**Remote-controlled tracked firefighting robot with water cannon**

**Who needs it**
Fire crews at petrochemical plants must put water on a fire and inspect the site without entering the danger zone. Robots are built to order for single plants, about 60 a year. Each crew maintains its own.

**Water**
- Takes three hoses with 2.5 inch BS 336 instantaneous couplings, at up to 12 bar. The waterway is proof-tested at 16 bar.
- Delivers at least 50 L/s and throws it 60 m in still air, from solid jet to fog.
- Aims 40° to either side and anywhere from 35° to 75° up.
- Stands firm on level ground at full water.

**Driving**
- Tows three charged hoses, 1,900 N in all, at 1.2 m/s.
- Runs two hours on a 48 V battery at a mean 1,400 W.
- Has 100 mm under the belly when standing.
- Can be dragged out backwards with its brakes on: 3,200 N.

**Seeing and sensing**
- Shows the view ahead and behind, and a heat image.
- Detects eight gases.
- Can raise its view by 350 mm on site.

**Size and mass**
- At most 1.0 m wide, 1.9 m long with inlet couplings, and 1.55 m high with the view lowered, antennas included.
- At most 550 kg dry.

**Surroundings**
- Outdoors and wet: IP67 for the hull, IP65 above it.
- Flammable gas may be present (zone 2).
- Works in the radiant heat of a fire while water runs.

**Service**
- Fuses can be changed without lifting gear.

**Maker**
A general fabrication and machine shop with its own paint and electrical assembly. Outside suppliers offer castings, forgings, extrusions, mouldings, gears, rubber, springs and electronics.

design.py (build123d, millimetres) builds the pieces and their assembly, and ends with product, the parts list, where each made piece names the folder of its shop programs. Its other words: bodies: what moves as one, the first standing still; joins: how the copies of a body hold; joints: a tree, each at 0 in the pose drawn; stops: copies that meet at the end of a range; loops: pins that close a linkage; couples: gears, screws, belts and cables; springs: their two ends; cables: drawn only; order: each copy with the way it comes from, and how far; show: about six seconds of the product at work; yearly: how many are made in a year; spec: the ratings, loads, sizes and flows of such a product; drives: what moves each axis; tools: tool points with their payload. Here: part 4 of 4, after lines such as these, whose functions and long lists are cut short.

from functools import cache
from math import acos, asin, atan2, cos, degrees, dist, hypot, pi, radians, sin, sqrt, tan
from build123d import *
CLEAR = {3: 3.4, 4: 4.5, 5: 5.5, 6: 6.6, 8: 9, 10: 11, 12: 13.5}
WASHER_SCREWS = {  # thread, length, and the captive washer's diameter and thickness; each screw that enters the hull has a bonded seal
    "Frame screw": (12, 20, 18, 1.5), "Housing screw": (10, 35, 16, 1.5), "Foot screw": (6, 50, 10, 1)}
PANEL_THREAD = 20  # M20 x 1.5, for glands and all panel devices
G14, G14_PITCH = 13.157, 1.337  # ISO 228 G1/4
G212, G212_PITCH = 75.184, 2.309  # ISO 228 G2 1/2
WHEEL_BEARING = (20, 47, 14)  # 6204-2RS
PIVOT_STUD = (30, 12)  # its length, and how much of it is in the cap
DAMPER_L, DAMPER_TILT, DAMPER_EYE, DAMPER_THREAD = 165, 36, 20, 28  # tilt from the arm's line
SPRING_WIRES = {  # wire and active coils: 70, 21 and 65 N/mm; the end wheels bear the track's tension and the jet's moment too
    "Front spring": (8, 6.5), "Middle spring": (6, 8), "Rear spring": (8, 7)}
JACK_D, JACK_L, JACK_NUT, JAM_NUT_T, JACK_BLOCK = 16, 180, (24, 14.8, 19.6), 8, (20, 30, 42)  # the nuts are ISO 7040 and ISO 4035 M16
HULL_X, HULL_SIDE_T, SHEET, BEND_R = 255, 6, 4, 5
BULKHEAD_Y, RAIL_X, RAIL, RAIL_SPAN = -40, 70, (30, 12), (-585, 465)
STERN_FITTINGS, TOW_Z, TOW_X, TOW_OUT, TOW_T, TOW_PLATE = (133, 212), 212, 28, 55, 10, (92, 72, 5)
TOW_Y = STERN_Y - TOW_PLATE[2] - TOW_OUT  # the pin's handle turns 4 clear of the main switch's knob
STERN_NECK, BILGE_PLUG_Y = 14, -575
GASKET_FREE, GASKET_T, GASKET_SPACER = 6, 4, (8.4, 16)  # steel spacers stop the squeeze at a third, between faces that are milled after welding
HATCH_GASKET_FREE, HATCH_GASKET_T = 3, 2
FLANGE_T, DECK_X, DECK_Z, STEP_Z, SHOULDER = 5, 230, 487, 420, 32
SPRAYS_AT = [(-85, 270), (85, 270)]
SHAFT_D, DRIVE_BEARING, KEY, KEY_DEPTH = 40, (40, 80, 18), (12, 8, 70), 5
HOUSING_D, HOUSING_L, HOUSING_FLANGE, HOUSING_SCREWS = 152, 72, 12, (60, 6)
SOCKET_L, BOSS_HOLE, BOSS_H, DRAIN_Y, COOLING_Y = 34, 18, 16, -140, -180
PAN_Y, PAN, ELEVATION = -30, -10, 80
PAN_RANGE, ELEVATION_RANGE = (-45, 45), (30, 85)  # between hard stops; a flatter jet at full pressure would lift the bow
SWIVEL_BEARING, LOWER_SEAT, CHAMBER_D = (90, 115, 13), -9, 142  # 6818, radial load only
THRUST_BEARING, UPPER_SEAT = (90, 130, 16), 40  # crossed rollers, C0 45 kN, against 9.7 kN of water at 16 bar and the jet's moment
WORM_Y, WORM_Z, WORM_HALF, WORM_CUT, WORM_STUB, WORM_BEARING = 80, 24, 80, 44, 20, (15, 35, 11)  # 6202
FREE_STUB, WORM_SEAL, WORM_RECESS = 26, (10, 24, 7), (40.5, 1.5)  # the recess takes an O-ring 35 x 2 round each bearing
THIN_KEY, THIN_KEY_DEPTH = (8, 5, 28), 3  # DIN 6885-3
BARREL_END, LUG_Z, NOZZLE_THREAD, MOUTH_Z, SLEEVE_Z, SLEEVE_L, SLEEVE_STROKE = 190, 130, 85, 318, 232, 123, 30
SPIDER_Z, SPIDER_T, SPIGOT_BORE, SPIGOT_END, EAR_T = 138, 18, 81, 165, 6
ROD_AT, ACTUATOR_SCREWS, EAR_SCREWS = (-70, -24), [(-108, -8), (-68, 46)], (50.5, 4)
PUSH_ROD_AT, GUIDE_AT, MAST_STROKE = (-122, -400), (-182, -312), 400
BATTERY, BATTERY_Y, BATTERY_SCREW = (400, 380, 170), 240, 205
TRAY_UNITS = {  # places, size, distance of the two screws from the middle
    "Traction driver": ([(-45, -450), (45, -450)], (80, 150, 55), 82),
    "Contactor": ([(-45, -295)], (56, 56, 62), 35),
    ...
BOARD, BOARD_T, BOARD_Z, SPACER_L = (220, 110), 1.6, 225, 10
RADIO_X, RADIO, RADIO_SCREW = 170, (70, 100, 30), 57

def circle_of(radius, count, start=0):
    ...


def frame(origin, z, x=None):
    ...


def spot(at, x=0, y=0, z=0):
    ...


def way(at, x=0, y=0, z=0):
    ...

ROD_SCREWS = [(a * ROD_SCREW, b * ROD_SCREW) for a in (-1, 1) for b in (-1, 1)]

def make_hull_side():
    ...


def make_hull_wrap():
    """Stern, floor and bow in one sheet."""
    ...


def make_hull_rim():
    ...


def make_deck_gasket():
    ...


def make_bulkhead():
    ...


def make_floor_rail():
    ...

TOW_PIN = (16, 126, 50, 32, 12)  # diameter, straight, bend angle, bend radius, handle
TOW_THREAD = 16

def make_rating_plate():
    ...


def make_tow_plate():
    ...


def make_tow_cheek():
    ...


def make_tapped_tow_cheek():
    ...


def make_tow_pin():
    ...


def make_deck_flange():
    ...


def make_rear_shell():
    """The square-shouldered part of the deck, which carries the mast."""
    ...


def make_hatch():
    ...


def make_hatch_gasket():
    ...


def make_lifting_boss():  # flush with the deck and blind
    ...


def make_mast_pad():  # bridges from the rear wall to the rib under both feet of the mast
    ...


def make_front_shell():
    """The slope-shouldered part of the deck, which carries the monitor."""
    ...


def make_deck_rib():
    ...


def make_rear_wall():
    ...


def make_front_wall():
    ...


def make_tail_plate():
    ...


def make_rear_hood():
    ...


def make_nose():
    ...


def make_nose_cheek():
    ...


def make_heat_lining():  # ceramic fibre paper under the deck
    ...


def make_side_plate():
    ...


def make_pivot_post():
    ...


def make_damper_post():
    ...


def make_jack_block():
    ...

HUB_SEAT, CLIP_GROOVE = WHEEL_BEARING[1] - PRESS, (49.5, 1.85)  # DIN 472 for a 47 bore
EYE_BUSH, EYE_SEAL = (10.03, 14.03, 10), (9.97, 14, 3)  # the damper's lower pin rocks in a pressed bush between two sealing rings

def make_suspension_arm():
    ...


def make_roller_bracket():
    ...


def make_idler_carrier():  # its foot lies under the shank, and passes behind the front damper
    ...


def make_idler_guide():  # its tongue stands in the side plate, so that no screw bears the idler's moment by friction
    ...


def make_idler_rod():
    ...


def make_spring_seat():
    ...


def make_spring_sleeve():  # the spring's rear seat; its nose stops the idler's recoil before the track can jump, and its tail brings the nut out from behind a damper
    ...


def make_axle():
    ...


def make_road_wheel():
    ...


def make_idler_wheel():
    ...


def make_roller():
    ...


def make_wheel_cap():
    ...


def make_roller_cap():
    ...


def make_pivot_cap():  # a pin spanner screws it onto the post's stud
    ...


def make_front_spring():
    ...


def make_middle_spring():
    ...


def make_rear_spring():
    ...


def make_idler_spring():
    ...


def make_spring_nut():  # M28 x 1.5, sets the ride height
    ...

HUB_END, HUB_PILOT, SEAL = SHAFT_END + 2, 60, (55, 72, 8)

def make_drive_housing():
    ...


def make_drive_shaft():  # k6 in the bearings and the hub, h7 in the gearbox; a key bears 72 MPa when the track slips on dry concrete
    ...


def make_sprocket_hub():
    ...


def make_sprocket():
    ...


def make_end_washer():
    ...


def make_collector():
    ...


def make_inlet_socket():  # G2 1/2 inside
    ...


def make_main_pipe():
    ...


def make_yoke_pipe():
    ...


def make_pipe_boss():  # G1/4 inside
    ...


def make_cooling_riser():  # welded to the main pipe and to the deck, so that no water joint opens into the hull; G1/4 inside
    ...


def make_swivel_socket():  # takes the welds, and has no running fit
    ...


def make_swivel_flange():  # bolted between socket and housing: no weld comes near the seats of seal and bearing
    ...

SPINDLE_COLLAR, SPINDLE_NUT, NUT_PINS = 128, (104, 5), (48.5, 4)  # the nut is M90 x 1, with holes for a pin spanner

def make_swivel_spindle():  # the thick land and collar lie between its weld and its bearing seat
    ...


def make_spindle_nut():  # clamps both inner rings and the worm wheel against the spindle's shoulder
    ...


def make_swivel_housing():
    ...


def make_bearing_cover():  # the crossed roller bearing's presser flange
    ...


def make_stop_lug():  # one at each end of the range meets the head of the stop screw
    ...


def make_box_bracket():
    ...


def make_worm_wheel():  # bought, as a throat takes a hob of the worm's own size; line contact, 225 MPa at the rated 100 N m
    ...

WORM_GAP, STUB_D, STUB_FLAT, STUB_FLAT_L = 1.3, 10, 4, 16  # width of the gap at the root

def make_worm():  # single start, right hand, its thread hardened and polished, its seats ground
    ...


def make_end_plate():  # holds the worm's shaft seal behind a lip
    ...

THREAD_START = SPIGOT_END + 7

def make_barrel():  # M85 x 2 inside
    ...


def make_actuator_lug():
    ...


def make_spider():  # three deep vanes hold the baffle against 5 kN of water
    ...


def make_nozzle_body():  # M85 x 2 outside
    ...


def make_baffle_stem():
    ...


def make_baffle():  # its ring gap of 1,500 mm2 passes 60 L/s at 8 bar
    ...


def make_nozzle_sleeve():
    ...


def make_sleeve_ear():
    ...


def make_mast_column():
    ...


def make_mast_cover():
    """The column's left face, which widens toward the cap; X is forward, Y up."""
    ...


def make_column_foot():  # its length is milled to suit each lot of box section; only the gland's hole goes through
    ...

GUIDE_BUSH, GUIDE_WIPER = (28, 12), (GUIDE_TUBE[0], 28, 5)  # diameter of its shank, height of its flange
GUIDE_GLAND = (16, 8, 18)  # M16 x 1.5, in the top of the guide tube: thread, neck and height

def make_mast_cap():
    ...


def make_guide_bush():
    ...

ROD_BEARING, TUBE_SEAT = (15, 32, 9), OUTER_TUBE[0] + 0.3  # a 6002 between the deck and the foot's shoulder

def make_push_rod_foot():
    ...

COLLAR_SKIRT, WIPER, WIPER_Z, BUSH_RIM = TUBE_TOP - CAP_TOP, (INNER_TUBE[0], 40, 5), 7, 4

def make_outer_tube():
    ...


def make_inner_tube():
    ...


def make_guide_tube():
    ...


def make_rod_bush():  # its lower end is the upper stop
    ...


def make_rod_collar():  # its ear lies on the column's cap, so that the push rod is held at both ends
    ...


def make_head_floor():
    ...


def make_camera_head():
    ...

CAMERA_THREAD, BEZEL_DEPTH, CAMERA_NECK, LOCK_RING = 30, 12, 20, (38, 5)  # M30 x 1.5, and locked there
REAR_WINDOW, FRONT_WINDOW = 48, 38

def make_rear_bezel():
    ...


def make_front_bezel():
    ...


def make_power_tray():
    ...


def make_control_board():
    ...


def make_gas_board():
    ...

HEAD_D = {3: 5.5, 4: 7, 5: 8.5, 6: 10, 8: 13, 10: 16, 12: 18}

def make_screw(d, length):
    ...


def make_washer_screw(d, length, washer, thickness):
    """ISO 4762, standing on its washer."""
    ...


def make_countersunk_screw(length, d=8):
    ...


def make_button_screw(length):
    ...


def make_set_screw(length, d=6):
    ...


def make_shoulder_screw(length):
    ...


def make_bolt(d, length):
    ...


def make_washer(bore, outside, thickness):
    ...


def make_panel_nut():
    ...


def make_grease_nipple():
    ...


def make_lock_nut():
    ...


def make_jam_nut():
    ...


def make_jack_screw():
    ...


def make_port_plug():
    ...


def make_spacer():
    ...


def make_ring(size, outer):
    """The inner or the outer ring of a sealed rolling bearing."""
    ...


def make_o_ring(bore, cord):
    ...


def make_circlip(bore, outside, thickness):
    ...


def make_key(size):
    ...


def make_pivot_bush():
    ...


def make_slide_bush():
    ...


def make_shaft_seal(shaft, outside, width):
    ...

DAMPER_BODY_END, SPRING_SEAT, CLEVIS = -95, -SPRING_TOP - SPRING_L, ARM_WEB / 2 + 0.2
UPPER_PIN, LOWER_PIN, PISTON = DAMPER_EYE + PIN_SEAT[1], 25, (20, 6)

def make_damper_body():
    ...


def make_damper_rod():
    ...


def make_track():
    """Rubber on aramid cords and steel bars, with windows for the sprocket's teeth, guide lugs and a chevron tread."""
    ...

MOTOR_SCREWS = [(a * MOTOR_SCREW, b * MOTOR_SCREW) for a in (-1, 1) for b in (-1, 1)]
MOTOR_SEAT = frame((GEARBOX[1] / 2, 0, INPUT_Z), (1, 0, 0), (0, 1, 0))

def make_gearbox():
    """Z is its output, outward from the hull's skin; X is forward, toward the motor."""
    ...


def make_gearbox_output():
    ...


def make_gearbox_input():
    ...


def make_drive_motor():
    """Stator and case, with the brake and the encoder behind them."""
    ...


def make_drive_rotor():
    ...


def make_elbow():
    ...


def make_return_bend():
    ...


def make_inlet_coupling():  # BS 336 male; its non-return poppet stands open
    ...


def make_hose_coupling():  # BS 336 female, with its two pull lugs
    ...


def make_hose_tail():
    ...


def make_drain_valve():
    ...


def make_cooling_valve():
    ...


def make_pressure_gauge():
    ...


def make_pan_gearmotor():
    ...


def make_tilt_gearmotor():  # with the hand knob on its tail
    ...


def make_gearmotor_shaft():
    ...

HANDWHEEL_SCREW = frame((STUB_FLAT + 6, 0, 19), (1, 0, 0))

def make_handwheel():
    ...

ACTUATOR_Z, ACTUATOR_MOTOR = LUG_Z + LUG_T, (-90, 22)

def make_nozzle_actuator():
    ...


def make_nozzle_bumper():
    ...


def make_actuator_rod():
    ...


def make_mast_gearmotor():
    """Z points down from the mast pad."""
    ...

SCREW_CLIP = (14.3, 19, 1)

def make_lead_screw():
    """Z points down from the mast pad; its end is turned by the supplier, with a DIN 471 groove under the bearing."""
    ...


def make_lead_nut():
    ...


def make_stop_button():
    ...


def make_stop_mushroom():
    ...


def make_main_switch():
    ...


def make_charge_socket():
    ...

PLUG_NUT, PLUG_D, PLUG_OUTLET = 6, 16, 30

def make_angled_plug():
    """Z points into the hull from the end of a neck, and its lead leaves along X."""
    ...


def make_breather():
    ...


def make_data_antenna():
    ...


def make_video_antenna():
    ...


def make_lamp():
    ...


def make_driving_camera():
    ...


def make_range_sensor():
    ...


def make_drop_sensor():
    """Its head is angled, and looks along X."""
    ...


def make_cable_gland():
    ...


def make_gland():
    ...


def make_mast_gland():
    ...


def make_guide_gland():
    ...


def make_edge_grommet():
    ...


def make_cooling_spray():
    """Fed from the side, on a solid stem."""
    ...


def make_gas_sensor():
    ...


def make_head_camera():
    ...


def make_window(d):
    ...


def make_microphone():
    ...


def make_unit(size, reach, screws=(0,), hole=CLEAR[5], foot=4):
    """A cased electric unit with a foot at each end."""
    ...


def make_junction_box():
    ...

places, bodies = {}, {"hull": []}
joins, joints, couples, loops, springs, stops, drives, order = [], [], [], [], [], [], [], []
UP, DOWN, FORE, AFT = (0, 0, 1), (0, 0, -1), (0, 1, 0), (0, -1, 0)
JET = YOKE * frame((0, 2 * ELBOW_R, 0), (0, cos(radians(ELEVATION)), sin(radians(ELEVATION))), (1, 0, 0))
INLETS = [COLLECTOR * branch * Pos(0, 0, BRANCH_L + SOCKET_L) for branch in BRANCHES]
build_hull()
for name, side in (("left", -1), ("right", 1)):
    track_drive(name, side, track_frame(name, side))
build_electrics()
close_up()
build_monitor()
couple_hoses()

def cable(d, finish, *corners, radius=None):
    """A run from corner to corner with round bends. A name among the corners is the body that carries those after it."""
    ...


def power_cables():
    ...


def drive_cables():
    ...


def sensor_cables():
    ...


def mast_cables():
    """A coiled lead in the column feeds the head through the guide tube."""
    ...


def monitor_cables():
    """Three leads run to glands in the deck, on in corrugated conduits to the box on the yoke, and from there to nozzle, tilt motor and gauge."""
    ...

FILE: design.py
def hoses():
    """The cooling line is stainless tube on the deck. It falls from the valve to the sprays and runs empty through them; the riser runs back into the main pipe."""
    valve, port, (left, y), (right, _) = DECK_Z + BOSS_H + 24, DECK_Z + 13, *SPRAYS_AT
    cooling = [cable(10, "stainless steel", (32, COOLING_Y, valve), (102, COOLING_Y, valve - 6), (102, 100, port + 6), (right, 200, port + 1), (right, y - 13, port)),
               cable(10, "stainless steel", (right - 13, y, port), (left + 13, y, port))]
    lays = [[(-330, -1240, 300), (-352, -1500, 150), (-353, -1850, 36), (-300, -2200, 36)], [(-35, -1310, 355), (-10, -1620, 195), (110, -1950, 36), (260, -2250, 36)],
            [(260, -1210, 360), (426, -1490, 210), (690, -1800, 36), (930, -2050, 36)]]
    return cooling + [cable(72, "#b8403a rubber", spot(at, z=118), spot(at, z=230), *lay, radius=900) for at, lay in zip(INLETS, lays)]


# 48 V, 110 A: battery (60 Ah, BMS) -> main fuse, 150 A -> contactor -> two traction drivers, 120 A peak each, on 25 and 16 mm2; minus runs straight back.
#   Each driver feeds its motor's three phases (12 mm lead) and reads its encoder (6 mm lead); both hang on the CAN bus from the control board.
#   Main fuse -> branch fuse, 20 A -> main switch -> converter. The switch's second pole feeds the coil of the isolating contactor in the battery: off, no terminal is live.
#   Charge socket -> the battery's charge fuse and BMS, 58 V 20 A.
# 24 V, 30 A: converter -> control board, 20 A fuse. Its bridges drive pan and tilt (4.2 A, limited to 6.5), mast (1.3 A, to 1.9) and nozzle (0.65 A, to 0.95),
#   and it reads their positions through the same leads. Its low-side switches feed the two brakes (0.7 A each), the contactor's coil, the cooling valve and the two lamps.
#   The stop button's two contacts each carry one relay's coil. The two relays lie in series in the feed of the bridges, the brakes and the contactor's coil:
#   either cuts all drives, and the brakes fall in. The controller proves both open before each start.
#   The board also feeds the four ultrasonic sensors, the gauge's transmitter, the data radio (CAN), the video link (driving camera, microphone) and the head.
#   Each of these outlets, each switched one and the encoders' 5 V has a resettable fuse of its own.
# 5 V 0.5 A and 3.3 V are made on each board. The gas board reads the eight gas cells, and passes the three head cameras down the coiled lead.
# The jet's reaction is 300 N a bar at the nozzle, and the weight holds 1,290 N m about the last road wheels. The tilt's hard stop at 30 degrees bounds the jet's moment,
#   with power or without: 850 N m at the working 8 bar, and 980 with the rated 12 bar at the inlets, of which valves and bends leave 9.2 to the nozzle (1,280 if none were lost).
#   From the gauge's transmitter, the board's inclinometer and the drivers' current the controller keeps jet and hose pull, 0.4 m high, together under 1,050 N m:
#   it limits the tracks' pull while water runs, and raises the nozzle before a slope or a long tow. The stop button ends the pull and leaves the nozzle at 30 degrees or above.
cables = power_cables() + drive_cables() + sensor_cables() + mast_cables() + monitor_cables() + hoses()

S235, S304, AL = "mild steel S235", "stainless steel 304", "aluminium 6061-T6"
YELLOW, GREY, BLACK, HARD_ANODISED, STEEL = "#e8c400 paint", "#7d868a paint", "#1c1c1e paint", "#9a9284 anodised aluminium", "stainless steel"


def made(material, finish, *names, **more):
    return {name: {"folder": name.lower().replace(" ", "_"), "material": material, "finish": finish, **more} for name in names}


def thread(male, d, pitch, z0, z1, at=Pos()):
    return {"male": male, "d": d, "pitch": pitch, "from": spot(at, z=z0), "to": spot(at, z=z1)}


def unit(name, finish, material, grams, *threads, **more):
    return {"bought": name, "finish": finish, "material": material, "grams": grams, **({"threads": list(threads)} if threads else {}), **more}


def panel(name, finish, material, grams, neck=12):
    return unit(name + ", M20 x 1.5", finish, material, grams, thread(True, PANEL_THREAD, 1.5, 0, -neck))


def rings(name, bought, grams=None, material="bearing steel 100Cr6"):
    sizes = lambda share: {"material": material, "finish": "steel", "grams": round(grams * share)} if grams else {}
    return {f"{name} inner ring": {"bought": bought, **sizes(0.35)}, f"{name} outer ring": {"bought": bought, **sizes(0.65)}}


DAMPER = "coil-over damper 187 long, stroke 46, with bump buffer and rebound stop"
GEARBOX_NAME = "bevel planetary gearbox 30:1, 450 N m, hollow shaft 40"
MOTOR = "brushless motor 48 V 2 kW 3000 rpm 6.4 N m with 24 V spring brake 8 N m and encoder"
PAN_MOTOR = "gear motor 24 V 100 W 100 rpm 6 N m, 9 peak, with multi-turn absolute encoder, Ex d, IP67"
TILT_MOTOR = "gear motor 24 V 100 W 100 rpm 6 N m, 9 peak, with multi-turn absolute encoder and hand knob, Ex d, IP67"
MAST_MOTOR = "planetary gear motor 24 V 30 W 225 rpm 1 N m with multi-turn absolute encoder"
ACTUATOR = "linear actuator 24 V 15 W 500 N, stroke 30, self-locking, with end switches and potentiometer"
LEAD_SET = "lead screw Tr16x4 with bronze piston nut"
STOP = "emergency stop button, latching, 2 NC, Ex d"
HOSE_END = "hose coupling BS 336 2.5 inch female with bound tail"
G14_MALE = thread(True, G14, G14_PITCH, 0, -10)
FASTENERS = {name: {"bought": "ISO4762 " + name.split()[1].rstrip(","), "finish": STEEL} for name in places if name.startswith("Screw M")}
FASTENERS |= {name: {"bought": "ISO7380 " + name.split()[2].rstrip(","), "finish": STEEL} for name in places if name.startswith("Button screw")}
FASTENERS |= {name: {"bought": "ISO4026 " + name.split()[2].rstrip(","), "finish": STEEL} for name in places if name.startswith("Set screw")}
FASTENERS |= {f"{name}, thread lock": unit(f"socket cap screw M{d} x {length} A2 with captive {'washer' if washer > HEAD_D[d] else 'bonded seal'}", STEEL, S304, grams, thread(True, d, pitch, 0, t - length))
              for (name, (d, length, washer, t)), pitch, grams in zip(WASHER_SCREWS.items(), (1.75, 1.5, 1), (36, 34, 14))}

if __name__ == "__main__":
    assembly = Compound(children=[
        *[at * make_hull_wrap() for at in places["Hull wrap"]],  # Hull wrap
        *[at * make_hull_side() for at in places["Hull side"]],  # Hull side
        *[at * make_floor_rail() for at in places["Floor rail"]],  # Floor rail
        *[at * make_bulkhead() for at in places["Bulkhead"]],  # Bulkhead
        *[at * make_hull_rim() for at in places["Hull rim"]],  # Hull rim
        *[at * make_tow_plate() for at in places["Tow plate"]],  # Tow plate
        *[at * make_rating_plate() for at in places["Rating plate"]],  # Rating plate
        *[at * make_tow_cheek() for at in places["Tow cheek"]],  # Tow cheek
        *[at * make_tapped_tow_cheek() for at in places["Tapped tow cheek"]],  # Tapped tow cheek
        *[at * make_panel_nut() for at in places["Panel nut"]],  # Panel nut
        *[at * make_main_switch() for at in places["Main switch"]],  # Main switch
        *[at * make_charge_socket() for at in places["Charge socket"]],  # Charge socket
        *[at * make_angled_plug() for at in places["Angled plug"]],  # Angled plug
        *[at * make_drop_sensor() for at in places["Drop sensor"]],  # Drop sensor
        *[at * make_side_plate() for at in places["Side plate"]],  # Side plate
        *[at * make_pivot_post() for at in places["Pivot post"]],  # Pivot post
        *[at * make_damper_post() for at in places["Damper post"]],  # Damper post
        *[at * make_jack_block() for at in places["Jack block"]],  # Jack block
        *[at * make_washer_screw(*WASHER_SCREWS["Frame screw"]) for at in places["Frame screw, thread lock"]],  # Frame screw, thread lock
        *[at * make_suspension_arm() for at in places["Suspension arm"]],  # Suspension arm
        *[at * make_pivot_bush() for at in places["Pivot bush"]],  # Pivot bush
        *[at * make_washer(*EYE_BUSH) for at in places["Eye bush"]],  # Eye bush
        *[at * make_washer(*EYE_SEAL) for at in places["Eye seal"]],  # Eye seal
        *[at * make_ring(WHEEL_BEARING, outer=False) for at in places["Wheel bearing inner ring"]],  # Wheel bearing inner ring
        *[at * make_ring(WHEEL_BEARING, outer=True) for at in places["Wheel bearing outer ring"]],  # Wheel bearing outer ring
        *[at * make_circlip(42, CLIP_GROOVE[0], 1.75) for at in places["Wheel circlip"]],  # Wheel circlip
        *[at * make_axle() for at in places["Axle"]],  # Axle
        *[at * make_road_wheel() for at in places["Road wheel"]],  # Road wheel
        *[at * make_wheel_cap() for at in places["Wheel cap"]],  # Wheel cap
        *[at * make_countersunk_screw(25) for at in places["Cap screw, thread lock"]],  # Cap screw, thread lock
        *[at * make_pivot_cap() for at in places["Pivot cap"]],  # Pivot cap
        *[at * make_set_screw(PIVOT_STUD[0], 8) for at in places["Pivot screw, thread lock"]],  # Pivot screw, thread lock
        *[at * make_damper_body() for at in places["Damper body"]],  # Damper body
        *[at * make_damper_rod() for at in places["Damper rod"]],  # Damper rod
        *[at * make_front_spring() for at in places["Front spring"]],  # Front spring
        *[at * make_middle_spring() for at in places["Middle spring"]],  # Middle spring
        *[at * make_spring_nut() for at in places["Spring nut"]],  # Spring nut
        *[at * make_shoulder_screw(UPPER_PIN) for at in places["Upper damper pin, thread lock"]],  # Upper damper pin, thread lock
        *[at * make_shoulder_screw(LOWER_PIN) for at in places["Lower damper pin, thread lock"]],  # Lower damper pin, thread lock
        *[at * make_rear_spring() for at in places["Rear spring"]],  # Rear spring
        *[at * make_idler_carrier() for at in places["Idler carrier"]],  # Idler carrier
        *[at * make_idler_guide() for at in places["Idler guide"]],  # Idler guide
        *[at * make_slide_bush() for at in places["Slide bush"]],  # Slide bush
        *[at * make_idler_rod() for at in places["Idler rod"]],  # Idler rod
        *[at * make_spring_seat() for at in places["Spring seat"]],  # Spring seat
        *[at * make_spring_sleeve() for at in places["Spring sleeve"]],  # Spring sleeve
        *[at * make_idler_spring() for at in places["Idler spring"]],  # Idler spring
        *[at * make_screw(12, 30) for at in places["Screw M12x30, thread lock"]],  # Screw M12x30, thread lock
        *[at * make_screw(10, 25) for at in places["Screw M10x25, thread lock"]],  # Screw M10x25, thread lock
        *[at * make_idler_wheel() for at in places["Idler wheel"]],  # Idler wheel
        *[at * make_lock_nut() for at in places["Lock nut"]],  # Lock nut
        *[at * make_jack_screw() for at in places["Jack screw, thread lock"]],  # Jack screw, thread lock
        *[at * make_jam_nut() for at in places["Jam nut"]],  # Jam nut
        *[at * make_roller_bracket() for at in places["Roller bracket"]],  # Roller bracket
        *[at * make_roller() for at in places["Roller"]],  # Roller
        *[at * make_roller_cap() for at in places["Roller cap"]],  # Roller cap
        *[at * make_screw(10, 80) for at in places["Screw M10x80, thread lock"]],  # Screw M10x80, thread lock
        *[at * make_gearbox() for at in places["Gearbox"]],  # Gearbox
        *[at * make_gearbox_output() for at in places["Gearbox output"]],  # Gearbox output
        *[at * make_gearbox_input() for at in places["Gearbox input"]],  # Gearbox input
        *[at * make_drive_motor() for at in places["Drive motor"]],  # Drive motor
        *[at * make_drive_rotor() for at in places["Drive rotor"]],  # Drive rotor
        *[at * make_screw(8, 30) for at in places["Screw M8x30, thread lock"]],  # Screw M8x30, thread lock
        *[at * make_drive_housing() for at in places["Drive housing"]],  # Drive housing
        *[at * make_ring(DRIVE_BEARING, outer=False) for at in places["Drive bearing inner ring"]],  # Drive bearing inner ring
        *[at * make_ring(DRIVE_BEARING, outer=True) for at in places["Drive bearing outer ring"]],  # Drive bearing outer ring
        *[at * make_drive_shaft() for at in places["Drive shaft"]],  # Drive shaft
        *[at * make_shaft_seal(*SEAL) for at in places["Shaft seal"]],  # Shaft seal
        *[at * make_key(KEY) for at in places["Shaft key"]],  # Shaft key
        *[at * make_o_ring(136, 4) for at in places["Housing O-ring"]],  # Housing O-ring
        *[at * make_washer_screw(*WASHER_SCREWS["Housing screw"]) for at in places["Housing screw, thread lock"]],  # Housing screw, thread lock
        *[at * make_sprocket() for at in places["Sprocket"]],  # Sprocket
        *[at * make_sprocket_hub() for at in places["Sprocket hub"]],  # Sprocket hub
        *[at * make_screw(8, 20) for at in places["Screw M8x20, thread lock"]],  # Screw M8x20, thread lock
        *[at * make_end_washer() for at in places["End washer"]],  # End washer
        *[at * make_bolt(12, 30) for at in places["End bolt, thread lock"]],  # End bolt, thread lock
        *[at * make_track() for at in places["Track"]],  # Track
        *[at * make_spacer() for at in places["Spacer"]],  # Spacer
        *[at * make_control_board() for at in places["Control board"]],  # Control board
        *[at * make_screw(3, 6) for at in places["Screw M3x6"]],  # Screw M3x6
        *[at * make_unit(RADIO, RADIO_SCREW, hole=CLEAR[4]) for at in places["Data radio"]],  # Data radio
        *[at * make_screw(4, 8) for at in places["Screw M4x8, thread lock"]],  # Screw M4x8, thread lock
        *[at * make_unit(RADIO, RADIO_SCREW, hole=CLEAR[4]) for at in places["Video link"]],  # Video link
        *[at * make_edge_grommet() for at in places["Edge grommet"]],  # Edge grommet
        *[at * make_power_tray() for at in places["Power tray"]],  # Power tray
        *[at * make_unit(*TRAY_UNITS["Traction driver"][1:]) for at in places["Traction driver"]],  # Traction driver
        *[at * make_screw(5, 10) for at in places["Screw M5x10, thread lock"]],  # Screw M5x10, thread lock
        *[at * make_unit(*TRAY_UNITS["Contactor"][1:]) for at in places["Contactor"]],  # Contactor
        *[at * make_unit(*TRAY_UNITS["Main fuse"][1:]) for at in places["Main fuse"]],  # Main fuse
        *[at * make_unit(*TRAY_UNITS["Branch fuse"][1:]) for at in places["Branch fuse"]],  # Branch fuse
        *[at * make_unit(*TRAY_UNITS["Converter"][1:]) for at in places["Converter"]],  # Converter
        *[at * make_screw(8, 16) for at in places["Screw M8x16, thread lock"]],  # Screw M8x16, thread lock
        *[at * make_unit(BATTERY, BATTERY_SCREW, (-RAIL_X, RAIL_X), CLEAR[8], 6) for at in places["Battery"]],  # Battery
        *[at * make_tow_pin() for at in places["Tow pin"]],  # Tow pin
        *[at * make_deck_gasket() for at in places["Deck gasket"]],  # Deck gasket
        *[at * make_washer(*GASKET_SPACER, GASKET_T) for at in places["Deck spacer"]],  # Deck spacer
        *[at * make_washer(*GASKET_SPACER, HATCH_GASKET_T) for at in places["Gasket spacer"]],  # Gasket spacer
        *[at * make_deck_flange() for at in places["Deck flange"]],  # Deck flange
        *[at * make_deck_rib() for at in places["Deck rib"]],  # Deck rib
        *[at * make_rear_shell() for at in places["Rear shell"]],  # Rear shell
        *[at * make_front_shell() for at in places["Front shell"]],  # Front shell
        *[at * make_rear_wall() for at in places["Rear wall"]],  # Rear wall
        *[at * make_mast_pad() for at in places["Mast pad"]],  # Mast pad
        *[at * make_rear_hood() for at in places["Rear hood"]],  # Rear hood
        *[at * make_tail_plate() for at in places["Tail plate"]],  # Tail plate
        *[at * make_front_wall() for at in places["Front wall"]],  # Front wall
        *[at * make_nose_cheek() for at in places["Nose cheek"]],  # Nose cheek
        *[at * make_nose() for at in places["Nose"]],  # Nose
        *[at * make_lifting_boss() for at in places["Lifting boss"]],  # Lifting boss
        *[at * make_hatch_gasket() for at in places["Hatch gasket"]],  # Hatch gasket
        *[at * make_hatch() for at in places["Hatch"]],  # Hatch
        *[at * make_swivel_socket() for at in places["Swivel socket"]],  # Swivel socket
        *[at * make_o_ring(112, 4) for at in places["Socket O-ring"]],  # Socket O-ring
        *[at * make_swivel_flange() for at in places["Swivel flange"]],  # Swivel flange
        *[at * make_elbow() for at in places["Elbow"]],  # Elbow
        *[at * make_main_pipe() for at in places["Main pipe"]],  # Main pipe
        *[at * make_collector() for at in places["Collector"]],  # Collector
        *[at * make_inlet_socket() for at in places["Inlet socket"]],  # Inlet socket
        *[at * make_pipe_boss() for at in places["Pipe boss"]],  # Pipe boss
        *[at * make_port_plug() for at in places["Port plug"]],  # Port plug
        *[at * make_cooling_riser() for at in places["Cooling riser"]],  # Cooling riser
        *[at * make_cooling_valve() for at in places["Cooling valve"]],  # Cooling valve
        *[at * make_drain_valve() for at in places["Drain valve"]],  # Drain valve
        *[at * make_heat_lining() for at in places["Heat lining"]],  # Heat lining
        *[at * make_microphone() for at in places["Microphone"]],  # Microphone
        *[at * make_lamp() for at in places["Lamp"]],  # Lamp
        *[at * make_range_sensor() for at in places["Obstacle sensor"]],  # Obstacle sensor
        *[at * make_driving_camera() for at in places["Driving camera"]],  # Driving camera
        *[at * make_gland() for at in places["Gland"]],  # Gland
        *[at * make_cable_gland() for at in places["Cable gland"]],  # Cable gland
        *[at * make_breather() for at in places["Breather"]],  # Breather
        *[at * make_cooling_spray() for at in places["Cooling spray"]],  # Cooling spray
        *[at * make_video_antenna() for at in places["Video antenna"]],  # Video antenna
        *[at * make_data_antenna() for at in places["Data antenna"]],  # Data antenna
        *[at * make_inlet_coupling() for at in places["Inlet coupling"]],  # Inlet coupling
        *[at * make_mast_gearmotor() for at in places["Mast gearmotor"]],  # Mast gearmotor
        *[at * make_gearmotor_shaft() for at in places["Mast motor shaft"]],  # Mast motor shaft
        *[at * make_ring(ROD_BEARING, outer=False) for at in places["Mast bearing inner ring"]],  # Mast bearing inner ring
        *[at * make_ring(ROD_BEARING, outer=True) for at in places["Mast bearing outer ring"]],  # Mast bearing outer ring
        *[at * make_push_rod_foot() for at in places["Push rod foot"]],  # Push rod foot
        *[at * make_o_ring(44, 2.5) for at in places["Foot O-ring"]],  # Foot O-ring
        *[at * make_lead_screw() for at in places["Lead screw"]],  # Lead screw
        *[at * make_lead_nut() for at in places["Lead nut"]],  # Lead nut
        *[at * make_rod_bush() for at in places["Rod bush"]],  # Rod bush
        *[at * make_rod_collar() for at in places["Rod collar"]],  # Rod collar
        *[at * make_washer(*WIPER) for at in places["Rod wiper"]],  # Rod wiper
        *[at * make_circlip(*SCREW_CLIP) for at in places["Screw circlip"]],  # Screw circlip
        *[at * make_head_floor() for at in places["Head floor"]],  # Head floor
        *[at * make_inner_tube() for at in places["Inner tube"]],  # Inner tube
        *[at * make_guide_tube() for at in places["Guide tube"]],  # Guide tube
        *[at * make_guide_gland() for at in places["Guide gland"]],  # Guide gland
        *[at * make_gas_sensor() for at in places["Gas sensor"]],  # Gas sensor
        *[at * make_gas_board() for at in places["Gas board"]],  # Gas board
        *[at * make_camera_head() for at in places["Camera head"]],  # Camera head
        *[at * make_screw(4, 12) for at in places["Screw M4x12, thread lock"]],  # Screw M4x12, thread lock
        *[at * make_rear_bezel() for at in places["Rear bezel"]],  # Rear bezel
        *[at * make_window(REAR_WINDOW) for at in places["Rear window"]],  # Rear window
        *[at * make_head_camera() for at in places["Head camera"]],  # Head camera
        *[at * make_front_bezel() for at in places["Front bezel"]],  # Front bezel
        *[at * make_window(FRONT_WINDOW) for at in places["Front window"]],  # Front window
        *[at * make_window(FRONT_WINDOW) for at in places["Thermal window"]],  # Thermal window
        *[at * make_head_camera() for at in places["Thermal camera"]],  # Thermal camera
        *[at * make_washer(CAMERA_THREAD, *LOCK_RING) for at in places["Lock ring"]],  # Lock ring
        *[at * make_outer_tube() for at in places["Outer tube"]],  # Outer tube
        *[at * make_set_screw(10) for at in places["Set screw M6x10, thread lock"]],  # Set screw M6x10, thread lock
        *[at * make_set_screw(6) for at in places["Set screw M6x6, thread lock"]],  # Set screw M6x6, thread lock
        *[at * make_column_foot() for at in places["Column foot"]],  # Column foot
        *[at * make_screw(6, 20) for at in places["Screw M6x20, thread lock"]],  # Screw M6x20, thread lock
        *[at * make_mast_gland() for at in places["Mast gland"]],  # Mast gland
        *[at * make_mast_column() for at in places["Mast column"]],  # Mast column
        *[at * make_button_screw(12) for at in places["Button screw M5x12, thread lock"]],  # Button screw M5x12, thread lock
        *[at * make_mast_cover() for at in places["Mast cover"]],  # Mast cover
        *[at * make_button_screw(8) for at in places["Button screw M5x8, thread lock"]],  # Button screw M5x8, thread lock
        *[at * make_mast_cap() for at in places["Mast cap"]],  # Mast cap
        *[at * make_button_screw(10) for at in places["Button screw M5x10, thread lock"]],  # Button screw M5x10, thread lock
        *[at * make_guide_bush() for at in places["Guide bush"]],  # Guide bush
        *[at * make_washer(*GUIDE_WIPER) for at in places["Guide wiper"]],  # Guide wiper
        *[at * make_washer_screw(*WASHER_SCREWS["Foot screw"]) for at in places["Foot screw, thread lock"]],  # Foot screw, thread lock
        *[at * make_stop_button() for at in places["Stop button"]],  # Stop button
        *[at * make_stop_mushroom() for at in places["Stop mushroom"]],  # Stop mushroom
        *[at * make_swivel_spindle() for at in places["Swivel spindle"]],  # Swivel spindle
        *[at * make_yoke_pipe() for at in places["Yoke pipe"]],  # Yoke pipe
        *[at * make_return_bend() for at in places["Return bend"]],  # Return bend
        *[at * make_swivel_housing() for at in places["Swivel housing"]],  # Swivel housing
        *[at * make_bearing_cover() for at in places["Bearing cover"]],  # Bearing cover
        *[at * make_o_ring(130, 2.5) for at in places["Cover O-ring"]],  # Cover O-ring
        *[at * make_countersunk_screw(20, 6) for at in places["Clamp screw, thread lock"]],  # Clamp screw, thread lock
        *[at * make_o_ring(115, 3) for at in places["Lip O-ring"]],  # Lip O-ring
        *[at * make_ring(THRUST_BEARING, outer=False) for at in places["Thrust bearing inner ring"]],  # Thrust bearing inner ring
        *[at * make_ring(THRUST_BEARING, outer=True) for at in places["Thrust bearing outer ring"]],  # Thrust bearing outer ring
        *[at * make_ring(SWIVEL_BEARING, outer=False) for at in places["Swivel bearing inner ring"]],  # Swivel bearing inner ring
        *[at * make_ring(SWIVEL_BEARING, outer=True) for at in places["Swivel bearing outer ring"]],  # Swivel bearing outer ring
        *[at * make_key(THIN_KEY) for at in places["Spindle key"]],  # Spindle key
        *[at * make_worm_wheel() for at in places["Worm wheel"]],  # Worm wheel
        *[at * make_spindle_nut() for at in places["Spindle nut"]],  # Spindle nut
        *[at * make_stop_lug() for at in places["Stop lug"]],  # Stop lug
        *[at * make_screw(8, 10) for at in places["Screw M8x10, thread lock"]],  # Screw M8x10, thread lock
        *[at * make_grease_nipple() for at in places["Grease nipple"]],  # Grease nipple
        *[at * make_o_ring(87, 3.5) for at in places["Swivel O-ring"]],  # Swivel O-ring
        *[at * make_worm() for at in places["Worm"]],  # Worm
        *[at * make_ring(WORM_BEARING, outer=False) for at in places["Worm bearing inner ring"]],  # Worm bearing inner ring
        *[at * make_ring(WORM_BEARING, outer=True) for at in places["Worm bearing outer ring"]],  # Worm bearing outer ring
        *[at * make_pan_gearmotor() for at in places["Pan gearmotor"]],  # Pan gearmotor
        *[at * make_gearmotor_shaft() for at in places["Pan motor shaft"]],  # Pan motor shaft
        *[at * make_end_plate() for at in places["End plate"]],  # End plate
        *[at * make_shaft_seal(STUB_D - 0.04, *WORM_SEAL[1:]) for at in places["Worm seal"]],  # Worm seal
        *[at * make_o_ring(35, 2) for at in places["Worm O-ring"]],  # Worm O-ring
        *[at * make_screw(5, 20) for at in places["Screw M5x20, thread lock"]],  # Screw M5x20, thread lock
        *[at * make_bolt(5, 16) for at in places["Motor bolt, thread lock"]],  # Motor bolt, thread lock
        *[at * make_box_bracket() for at in places["Box bracket"]],  # Box bracket
        *[at * make_handwheel() for at in places["Handwheel"]],  # Handwheel
        *[at * make_pressure_gauge() for at in places["Pressure gauge"]],  # Pressure gauge
        *[at * make_junction_box() for at in places["Junction box"]],  # Junction box
        *[at * make_barrel() for at in places["Barrel"]],  # Barrel
        *[at * make_actuator_lug() for at in places["Actuator lug"]],  # Actuator lug
        *[at * make_tilt_gearmotor() for at in places["Tilt gearmotor"]],  # Tilt gearmotor
        *[at * make_gearmotor_shaft() for at in places["Tilt motor shaft"]],  # Tilt motor shaft
        *[at * make_nozzle_body() for at in places["Nozzle body"]],  # Nozzle body
        *[at * make_spider() for at in places["Spider"]],  # Spider
        *[at * make_baffle_stem() for at in places["Baffle stem"]],  # Baffle stem
        *[at * make_baffle() for at in places["Baffle"]],  # Baffle
        *[at * make_countersunk_screw(35) for at in places["Baffle screw, thread lock"]],  # Baffle screw, thread lock
        *[at * make_o_ring(82, 3.5) for at in places["Sleeve O-ring"]],  # Sleeve O-ring
        *[at * make_o_ring(77, 2.5) for at in places["Spigot O-ring"]],  # Spigot O-ring
        *[at * make_nozzle_actuator() for at in places["Nozzle actuator"]],  # Nozzle actuator
        *[at * make_actuator_rod() for at in places["Actuator rod"]],  # Actuator rod
        *[at * make_nozzle_sleeve() for at in places["Nozzle sleeve"]],  # Nozzle sleeve
        *[at * make_nozzle_bumper() for at in places["Nozzle bumper"]],  # Nozzle bumper
        *[at * make_sleeve_ear() for at in places["Sleeve ear"]],  # Sleeve ear
        *[at * make_screw(6, 16) for at in places["Screw M6x16, thread lock"]],  # Screw M6x16, thread lock
        *[at * make_hose_coupling() for at in places["Hose coupling"]],  # Hose coupling
        *[at * make_hose_tail() for at in places["Hose tail"]],  # Hose tail
    ])

product = {
    "name": "Tracked firefighting robot with water monitor",
    "yearly": 60,
    "pieces": {
        **made(S235, GREY, "Hull wrap", "Hull side", "Hull rim", "Bulkhead", "Floor rail", "Tow plate", "Tow cheek"),
        **made(S235, GREY, "Tapped tow cheek", threads=[thread(False, TOW_PIN[0], 2, 0, TOW_T, Pos(TOW_OUT, 0))]),
        **made(S304, STEEL, "Tow pin", threads=[thread(True, TOW_PIN[0], 2, 0, TOW_THREAD)]),
        **made("foam", "black rubber", "Deck gasket", "Hatch gasket"),  # closed-cell EPDM
        **made("felt", "white felt", "Heat lining"),  # ceramic fibre paper
        **made(S235, YELLOW, "Deck flange", "Deck rib", "Rear shell", "Mast pad", "Front shell", "Rear wall", "Rear hood", "Tail plate", "Front wall", "Nose", "Nose cheek", "Hatch"),
        **made(S304, YELLOW, "Collector", "Inlet socket", "Main pipe", "Pipe boss", "Cooling riser", "Yoke pipe", "Swivel socket", "Stop lug",
               "Box bracket", "Actuator lug", "Lifting boss"),
        **made(S304, YELLOW, "Swivel spindle", threads=[thread(True, SWIVEL_BEARING[0], 1, LOWER_SEAT - SPINDLE_NUT[1] - 0.5, LOWER_SEAT + 2)]),
        **made("phosphor bronze", "bronze", "Spindle nut", threads=[thread(False, SWIVEL_BEARING[0], 1, -SPINDLE_NUT[1], 0)]),
        **made(S304, YELLOW, "Barrel", threads=[thread(False, NOZZLE_THREAD, 2, SPIGOT_END + 4, BARREL_END)]),
        **made(S304, STEEL, "Side plate", "Pivot post", "Damper post", "Jack block", "Axle", "End washer", "Spider", "Baffle", "Baffle stem", "Rating plate",
               "Inner tube", "Guide tube"),
        **made(S304, STEEL, "Rear bezel", "Front bezel", threads=[thread(False, CAMERA_THREAD, 1.5, -BEZEL_DEPTH, 4)]),
        **made("stainless steel 420", STEEL, "Worm"),
        **made("alloy steel 42CrMo4", "chrome", "Idler rod"),
        **made("aluminium 7075-T6", "aluminium", "Suspension arm"),
        **made(AL, "aluminium", "Roller bracket", "Idler carrier", "Idler guide", "Spring seat", "Spring sleeve", "Spring nut", "End plate", "Nozzle sleeve", "Sleeve ear", "Column foot", "Power tray"),
        **made(AL, HARD_ANODISED, "Road wheel", "Idler wheel", "Roller", "Wheel cap", "Roller cap", "Pivot cap"),
        **made(AL, "aluminium", "Nozzle body", threads=[thread(True, NOZZLE_THREAD, 2, THREAD_START, BARREL_END - 3.5)]),
        **made("spring steel", BLACK, *SPRING_WIRES, "Idler spring"),
        **made("steel C45", GREY, "Drive housing"),
        **made("alloy steel 42CrMo4", "zinc steel", "Drive shaft"),
        **made("steel C45", "nickel", "Sprocket hub"),
        **made("wear steel 450 HB", "zinc steel", "Sprocket"),
        **made(AL, YELLOW, "Swivel housing", "Bearing cover", "Swivel flange", "Mast column"),
        **made("aluminium 5052-H32", YELLOW, "Mast cover"),
        **made(AL, GREY, "Mast cap", "Push rod foot", "Outer tube", "Rod collar", "Camera head"),
        **made(S304, GREY, "Head floor"),
        **made("acetal (POM)", "black plastic", "Guide bush", "Rod bush"),
        **made("FR4", "green", "Control board", "Gas board"),
        **FASTENERS,
        "Cap screw, thread lock": {"bought": "ISO10642 M8x25", "finish": STEEL},
        "Pivot screw, thread lock": {"bought": f"ISO4026 M8x{PIVOT_STUD[0]}", "finish": STEEL},
        "Baffle screw, thread lock": {"bought": "ISO10642 M8x35", "finish": STEEL},
        "End bolt, thread lock": {"bought": "ISO4017 M12x30"},
        "Jack screw, thread lock": {"bought": f"ROD M{JACK_D}x{JACK_L}"},
        "Clamp screw, thread lock": {"bought": "ISO10642 M6x20", "finish": STEEL},
        "Motor bolt, thread lock": {"bought": "ISO4017 M5x16", "finish": STEEL},
        "Deck spacer": unit("spacer ring 8.4 x 16 x 4", STEEL, S304, 4), "Gasket spacer": unit("spacer ring 8.4 x 16 x 2", STEEL, S304, 2),
        "Panel nut": unit("lock nut M20 x 1.5, 24 across flats", "brass", "brass CW617N", 6, thread(False, PANEL_THREAD, 1.5, 0, 4)),
        "Grease nipple": unit("grease nipple DIN 71412 A M8", STEEL, S304, 4, thread(True, 8, 1.25, 0, -5.5)),

        "Lock nut": {"bought": f"ISO7040 M{JACK_D}"}, "Jam nut": {"bought": f"ISO4035 M{JACK_D}"},
        "Lock ring": unit("slotted lock ring M30 x 1.5", "brass", "brass CW617N", 18, thread(False, CAMERA_THREAD, 1.5, 0, LOCK_RING[1])),
        "Upper damper pin, thread lock": unit("shoulder screw ISO 7379 10 x 40, M8, zinc flake", "zinc steel", "alloy steel 42CrMo4", 38, thread(True, 8, 1.25, -UPPER_PIN, -UPPER_PIN - 13)),
        "Lower damper pin, thread lock": unit("shoulder screw ISO 7379 10 x 25, M8, stainless, hardened and ground", STEEL, "stainless steel 420", 29, thread(True, 8, 1.25, -LOWER_PIN, -LOWER_PIN - 13)),
        "Spacer": unit("hexagon spacer M3 x 10, male and female", "brass", "brass C360", 2, thread(True, 3, 0.5, 0, -4), thread(False, 3, 0.5, SPACER_L, 3)),
        **rings("Wheel bearing", "ball bearing 6204-2RS 20 x 47 x 14", 106),
        **rings("Worm bearing", "stainless ball bearing 6202-2RS 15 x 35 x 11", 45, "stainless steel 420"), **rings("Mast bearing", "stainless ball bearing 6002-2RS 15 x 32 x 9", 30, "stainless steel 420"),
        **rings("Drive bearing", "ball bearing 6208-2RS 40 x 80 x 18", 370), **rings("Swivel bearing", "stainless ball bearing 6818-2RS 90 x 115 x 13", 280, "stainless steel 420"),
        **rings("Thrust bearing", "crossed roller bearing RB9016UU 90 x 130 x 16, sealed", 750),
        "Worm wheel": unit("throated worm wheel, module 2, 66 teeth, right hand, CuSn12Ni, bored 90 with keyway", "bronze", "phosphor bronze", 1570),
        "Wheel circlip": unit("circlip DIN 472 47 x 1.75", "steel", "stainless spring steel 301", 7, flexible=True),
        "Screw circlip": unit("circlip DIN 471 15 x 1", "steel", "spring steel", 1, flexible=True),
        "Rod wiper": unit("rod wiper 32 x 40 x 5", "black rubber", "rubber NBR", 5), "Guide wiper": unit("rod wiper 20 x 28 x 5", "black rubber", "rubber NBR", 3),
        "Shaft key": unit("parallel key DIN 6885 A 12 x 8 x 70", "steel", "steel C45", 51),
        "Spindle key": unit("parallel key DIN 6885-3 8 x 5 x 28", STEEL, S304, 8),
        "Pivot bush": unit("flanged bronze bush 30 x 36 x 22", "bronze", "phosphor bronze", 64),
        "Eye bush": unit("self-lubricating bronze bush 10 x 14 x 10, with graphite plugs", "bronze", "phosphor bronze", 6),
        "Eye seal": unit("sealing ring G 10 x 14 x 3", "black rubber", "rubber NBR", 1),
        "Slide bush": unit("PTFE-lined bronze bush 22 x 25 x 25", "bronze", "phosphor bronze", 22),
        "Shaft seal": unit("double lip shaft seal 55 x 72 x 8", "black rubber", "rubber NBR", 25),
        "Worm seal": unit("double lip shaft seal 10 x 24 x 7", "black rubber", "rubber NBR", 5),
        "Nozzle bumper": unit("rubber bumper ring for a 112 nozzle", "black rubber", "rubber EPDM", 65),
        "Housing O-ring": {"bought": "ORING 136x4", "material": "rubber NBR"},
        "Swivel O-ring": {"bought": "ORING 87x3.5", "material": "rubber EPDM"},
        "Socket O-ring": {"bought": "ORING 112x4", "material": "rubber EPDM"},
        "Lip O-ring": {"bought": "ORING 115x3", "material": "rubber NBR"},
        "Cover O-ring": {"bought": "ORING 130x2.5", "material": "rubber NBR"},
        "Worm O-ring": {"bought": "ORING 35x2", "material": "rubber NBR"},
        "Foot O-ring": {"bought": "ORING 44x2.5", "material": "rubber NBR"},
        "Sleeve O-ring": {"bought": "ORING 82x3.5", "material": "rubber EPDM"},
        "Spigot O-ring": {"bought": "ORING 77x2.5", "material": "rubber EPDM"},
        "Track": unit("rubber track 150 x 60 with aramid cords and steel drive bars, flame retardant, antistatic", "#1e1e20 rubber", "rubber CR", 17000),
        "Damper body": unit(DAMPER, BLACK, "steel C45", 260, thread(True, DAMPER_THREAD, 1.5, -14, -50)),
        "Damper rod": unit(DAMPER, "steel", "steel C45", 220, thread(False, 8, 1.25, CLEVIS, CLEVIS + 13, frame((0, 0, -DAMPER_L), FORE))),
        "Gearbox": unit(GEARBOX_NAME, "#35506e paint", "ductile iron", 14700, *(thread(False, 10, 1.5, -HULL_SIDE_T, -HULL_SIDE_T - 20, Pos(*p)) for p in circle_of(*HOUSING_SCREWS)),
                        *(thread(False, 8, 1.25, 0, -18, MOTOR_SEAT * Pos(*p)) for p in MOTOR_SCREWS)),
        "Gearbox output": unit(GEARBOX_NAME, "steel", "alloy steel 42CrMo4", 1060),
        "Gearbox input": unit(GEARBOX_NAME, "steel", "alloy steel 42CrMo4", 290),
        "Drive motor": unit(MOTOR, BLACK, "aluminium A380", 9000),
        "Drive rotor": unit(MOTOR, "steel", "steel C45", 4000),
        "Elbow": unit("butt-weld elbow 90 deg DN80 schedule 40 short radius", YELLOW, S304, 1360),
        "Return bend": unit("butt-weld return 180 deg DN80 schedule 40 short radius", YELLOW, S304, 2720),
        "Inlet coupling": unit("instantaneous coupling BS 336 2.5 inch male with non-return valve, G2½", "brass", "brass CC754S", 1100, thread(True, G212, G212_PITCH, 0, -20)),
        "Hose coupling": unit(HOSE_END, "#8a6f4d paint", "brass CC754S", 1700, prop=True),
        "Hose tail": unit(HOSE_END, "aluminium", "brass CC754S", 500, prop=True),
        "Drain valve": unit("drain cock G1/4", "brass", "brass CW617N", 90, G14_MALE),
        "Cooling valve": unit("solenoid valve G1/4 24 V 8 W with strainer, Ex m, IP67", "brass", "brass CW617N", 420, G14_MALE),
        "Port plug": unit("screw plug DIN 910 G1/4 with sealing ring", "brass", "brass CW617N", 28, G14_MALE),
        "Pressure gauge": unit("pressure gauge 16 bar G1/4 with transmitter 24 V 4 to 20 mA", BLACK, S304, 220, G14_MALE, inside="white paint"),
        "Pan gearmotor": unit(PAN_MOTOR, BLACK, "aluminium A380", 2900), "Pan motor shaft": unit(PAN_MOTOR, "steel", "steel C45", 40),
        "Tilt gearmotor": unit(TILT_MOTOR, BLACK, "aluminium A380", 2400), "Tilt motor shaft": unit(TILT_MOTOR, "steel", "steel C45", 40),
        "Mast gearmotor": unit(MAST_MOTOR, BLACK, "aluminium A380", 800, *(thread(False, 6, 1, 0, 12, Pos(*p)) for p in ROD_SCREWS)),
        "Mast motor shaft": unit(MAST_MOTOR, "steel", "steel C45", 40),
        "Handwheel": unit("handwheel 58, bore 10 with flat, for a set screw", BLACK, "aluminium A380", 110, thread(False, 6, 1, 0, -6, HANDWHEEL_SCREW)),
        "Nozzle actuator": unit(ACTUATOR, "#3a4152 paint", "aluminium A380", 800, *(thread(False, 6, 1, ACTUATOR_Z, ACTUATOR_Z + 13, Pos(*p)) for p in ACTUATOR_SCREWS)),
        "Actuator rod": unit(ACTUATOR, STEEL, S304, 50, thread(False, 6, 1, 0, -13)),
        "Lead screw": unit(LEAD_SET, "steel", "steel C45", 800), "Lead nut": unit(LEAD_SET, "bronze", "phosphor bronze", 350),
        "Battery": unit("lithium iron phosphate battery 48 V 60 Ah with BMS, isolating contactor, charge fuse and thermistors, in a flameproof steel box", "#2b3f63 paint", S235, 45000),
        "Traction driver": unit("brushless motor driver 48 V 50 A, 120 A peak, CAN, with precharge", "aluminium", AL, 950),
        "Contactor": unit("sealed DC contactor 250 A, coil 24 V 4 W", "black plastic", "PBT-GF30 V0", 430),
        "Main fuse": unit("fuse 150 A 80 V in a covered holder", "#c0281e plastic", "PBT-GF30 V0", 140),
        "Branch fuse": unit("fuse 20 A 80 V in a covered holder", "#c0281e plastic", "PBT-GF30 V0", 40),
        "Converter": unit("DC converter 48 V to 24 V 30 A", "aluminium", AL, 900),
        "Data radio": unit("data radio 433 MHz 2 W, CAN, 24 V", "#35506e paint", AL, 280),
        "Video link": unit("video and sound transmitter, 4 channels, 24 V 10 W", "#35506e paint", AL, 320),
        "Stop button": unit(STOP, STEEL, S304, 380, thread(True, PANEL_THREAD, 1.5, 0, -24)), "Stop mushroom": unit(STOP, "#c8201e plastic", "PA6", 30),
        "Main switch": panel("main switch, rotary, two poles, 48 V 25 A, Ex d, flatted neck", GREY, "aluminium A380", 260, STERN_NECK),
        "Charge socket": panel("charge socket 58 V 20 A with cap, IP67, flatted neck", "chrome", "brass CW617N", 330, STERN_NECK),
        "Angled plug": unit("angled plug 60 V 25 A, four poles, keyed, with coupling nut M20 x 1.5", "black plastic", "PBT-GF30 V0", 30, thread(False, PANEL_THREAD, 1.5, 0, -PLUG_NUT)),
        "Breather": panel("pressure equalising vent with membrane, IP68", STEEL, S304, 45, 10),
        "Data antenna": panel("whip antenna 433 MHz", "#3c3a36 paint", S304, 190), "Video antenna": panel("whip antenna 1.4 GHz", "#3c3a36 paint", S304, 170),
        "Lamp": panel("LED lamp 24 V 10 W, Ex d", BLACK, "aluminium A380", 240) | {"inside": "white paint"},
        "Driving camera": panel("camera 24 V 2 W, Ex d, flatted neck", BLACK, AL, 170),
        "Obstacle sensor": panel("ultrasonic sensor 24 V", STEEL, S304, 70, 30), "Drop sensor": panel("ultrasonic drop sensor 24 V with angled head and switch output, flatted neck", STEEL, S304, 110, 30),
        "Gland": panel("flameproof conduit gland", "black plastic", "brass CW617N", 45, 10),
        "Cable gland": panel("cable gland for a 7 cable, IP68", "brass", "brass CW617N", 60, 10),
        "Mast gland": panel("cable gland for a 6 cable, IP68", "brass", "brass CW617N", 60, 10),
        "Guide gland": unit("cable gland for a 6 cable, IP68, M16 x 1.5", "brass", "brass CW617N", 25, thread(True, GUIDE_GLAND[0], 1.5, 0, -GUIDE_GLAND[1])),
        "Edge grommet": unit("edge strip for 4 mm sheet", "black rubber", "rubber EPDM", 4),
        "Junction box": unit("junction box 80 x 110 x 50 with terminals, three glands M20 and three M16, Ex e, IP67", BLACK, "aluminium A380", 720),
        "Cooling spray": panel("self-draining deflector spray nozzle, side fed, solid stem", "brass", "brass CW617N", 85, 16),
        "Gas sensor": panel("gas sensor cell behind a sintered filter, 5 V", STEEL, S304, 35, 22),
        "Head camera": unit("camera 24 V 2 W, M30 x 1.5", BLACK, AL, 110, thread(True, CAMERA_THREAD, 1.5, 0, -CAMERA_NECK)),
        "Thermal camera": unit("thermal camera 24 V 2 W, M30 x 1.5", BLACK, AL, 130, thread(True, CAMERA_THREAD, 1.5, 0, -CAMERA_NECK)),
        "Rear window": unit("toughened tinted glass 48 x 6", "#202226 plastic", "glass", 27), "Front window": unit("toughened glass 38 x 6", "clear", "glass", 17),
        "Thermal window": unit("germanium window 38 x 6", "#202226 plastic", "glass", 36),
        "Microphone": unit("sealed microphone, IP67", "black plastic", "PC", 25),
    },
    "bodies": bodies,
    "joins": joins,
    "joints": joints,
    "stops": stops,
    "loops": loops,
    "couples": couples,
    "springs": springs,
    "drives": drives,
    "cables": cables,
    "order": order,
    "tools": [{"on": "Nozzle sleeve-1", "at": spot(JET, z=SLEEVE_Z + SLEEVE_L), "payload_kg": 3}],  # for the water in elbow, barrel and nozzle
    "show": [{"move": {"left sprocket": -360, "right sprocket": -360, "tilt": -35}, "seconds": 1.5},
             {"move": {"mast lift": MAST_STROKE, "pan": 45}, "seconds": 1.5},
             {"move": {"pan": -35, "nozzle sleeve": -SLEEVE_STROKE, "tilt": ELEVATION_RANGE[0] - ELEVATION}, "seconds": 1.5},
             {"move": {"pan": 0, "tilt": 0, "nozzle sleeve": 0, "mast lift": 0}, "seconds": 1.5}],
    "spec": {
        "grams": 450000,
        # The watts are the mean while driving; IP67 holds for the hull, IP65 above the deck
        "volts": 48, "watts": 1400, "ip": 67, "run_hours": 2, "use": "outdoor, wet, vehicle",
        "flows": [{"of": "water", "bar": 12, "in": spot(INLETS[1], z=60), "out": spot(JET, 42, 0, SLEEVE_Z + SLEEVE_L - 12)}],
        "loads": [{"on": "Nozzle body-1", "newtons": 2400, "way": way(JET, z=-1)},  # the jet's reaction at 8 bar; on the lower stop it asks two thirds of the moment that the weight holds
                  {"on": "Collector-1", "newtons": 1900, "way": AFT},  # three charged hoses in tow
                  {"on": "Tow pin-1", "newtons": 3200, "way": AFT, "at": (0, TOW_Y, TOW_Z)},  # dragged out with its brakes on
                  {"on": "Baffle-1", "newtons": 4900, "way": way(JET, z=1)},  # 12 bar on its face
                  {"in": "Main pipe-1", "bar": 16}],
    },
}
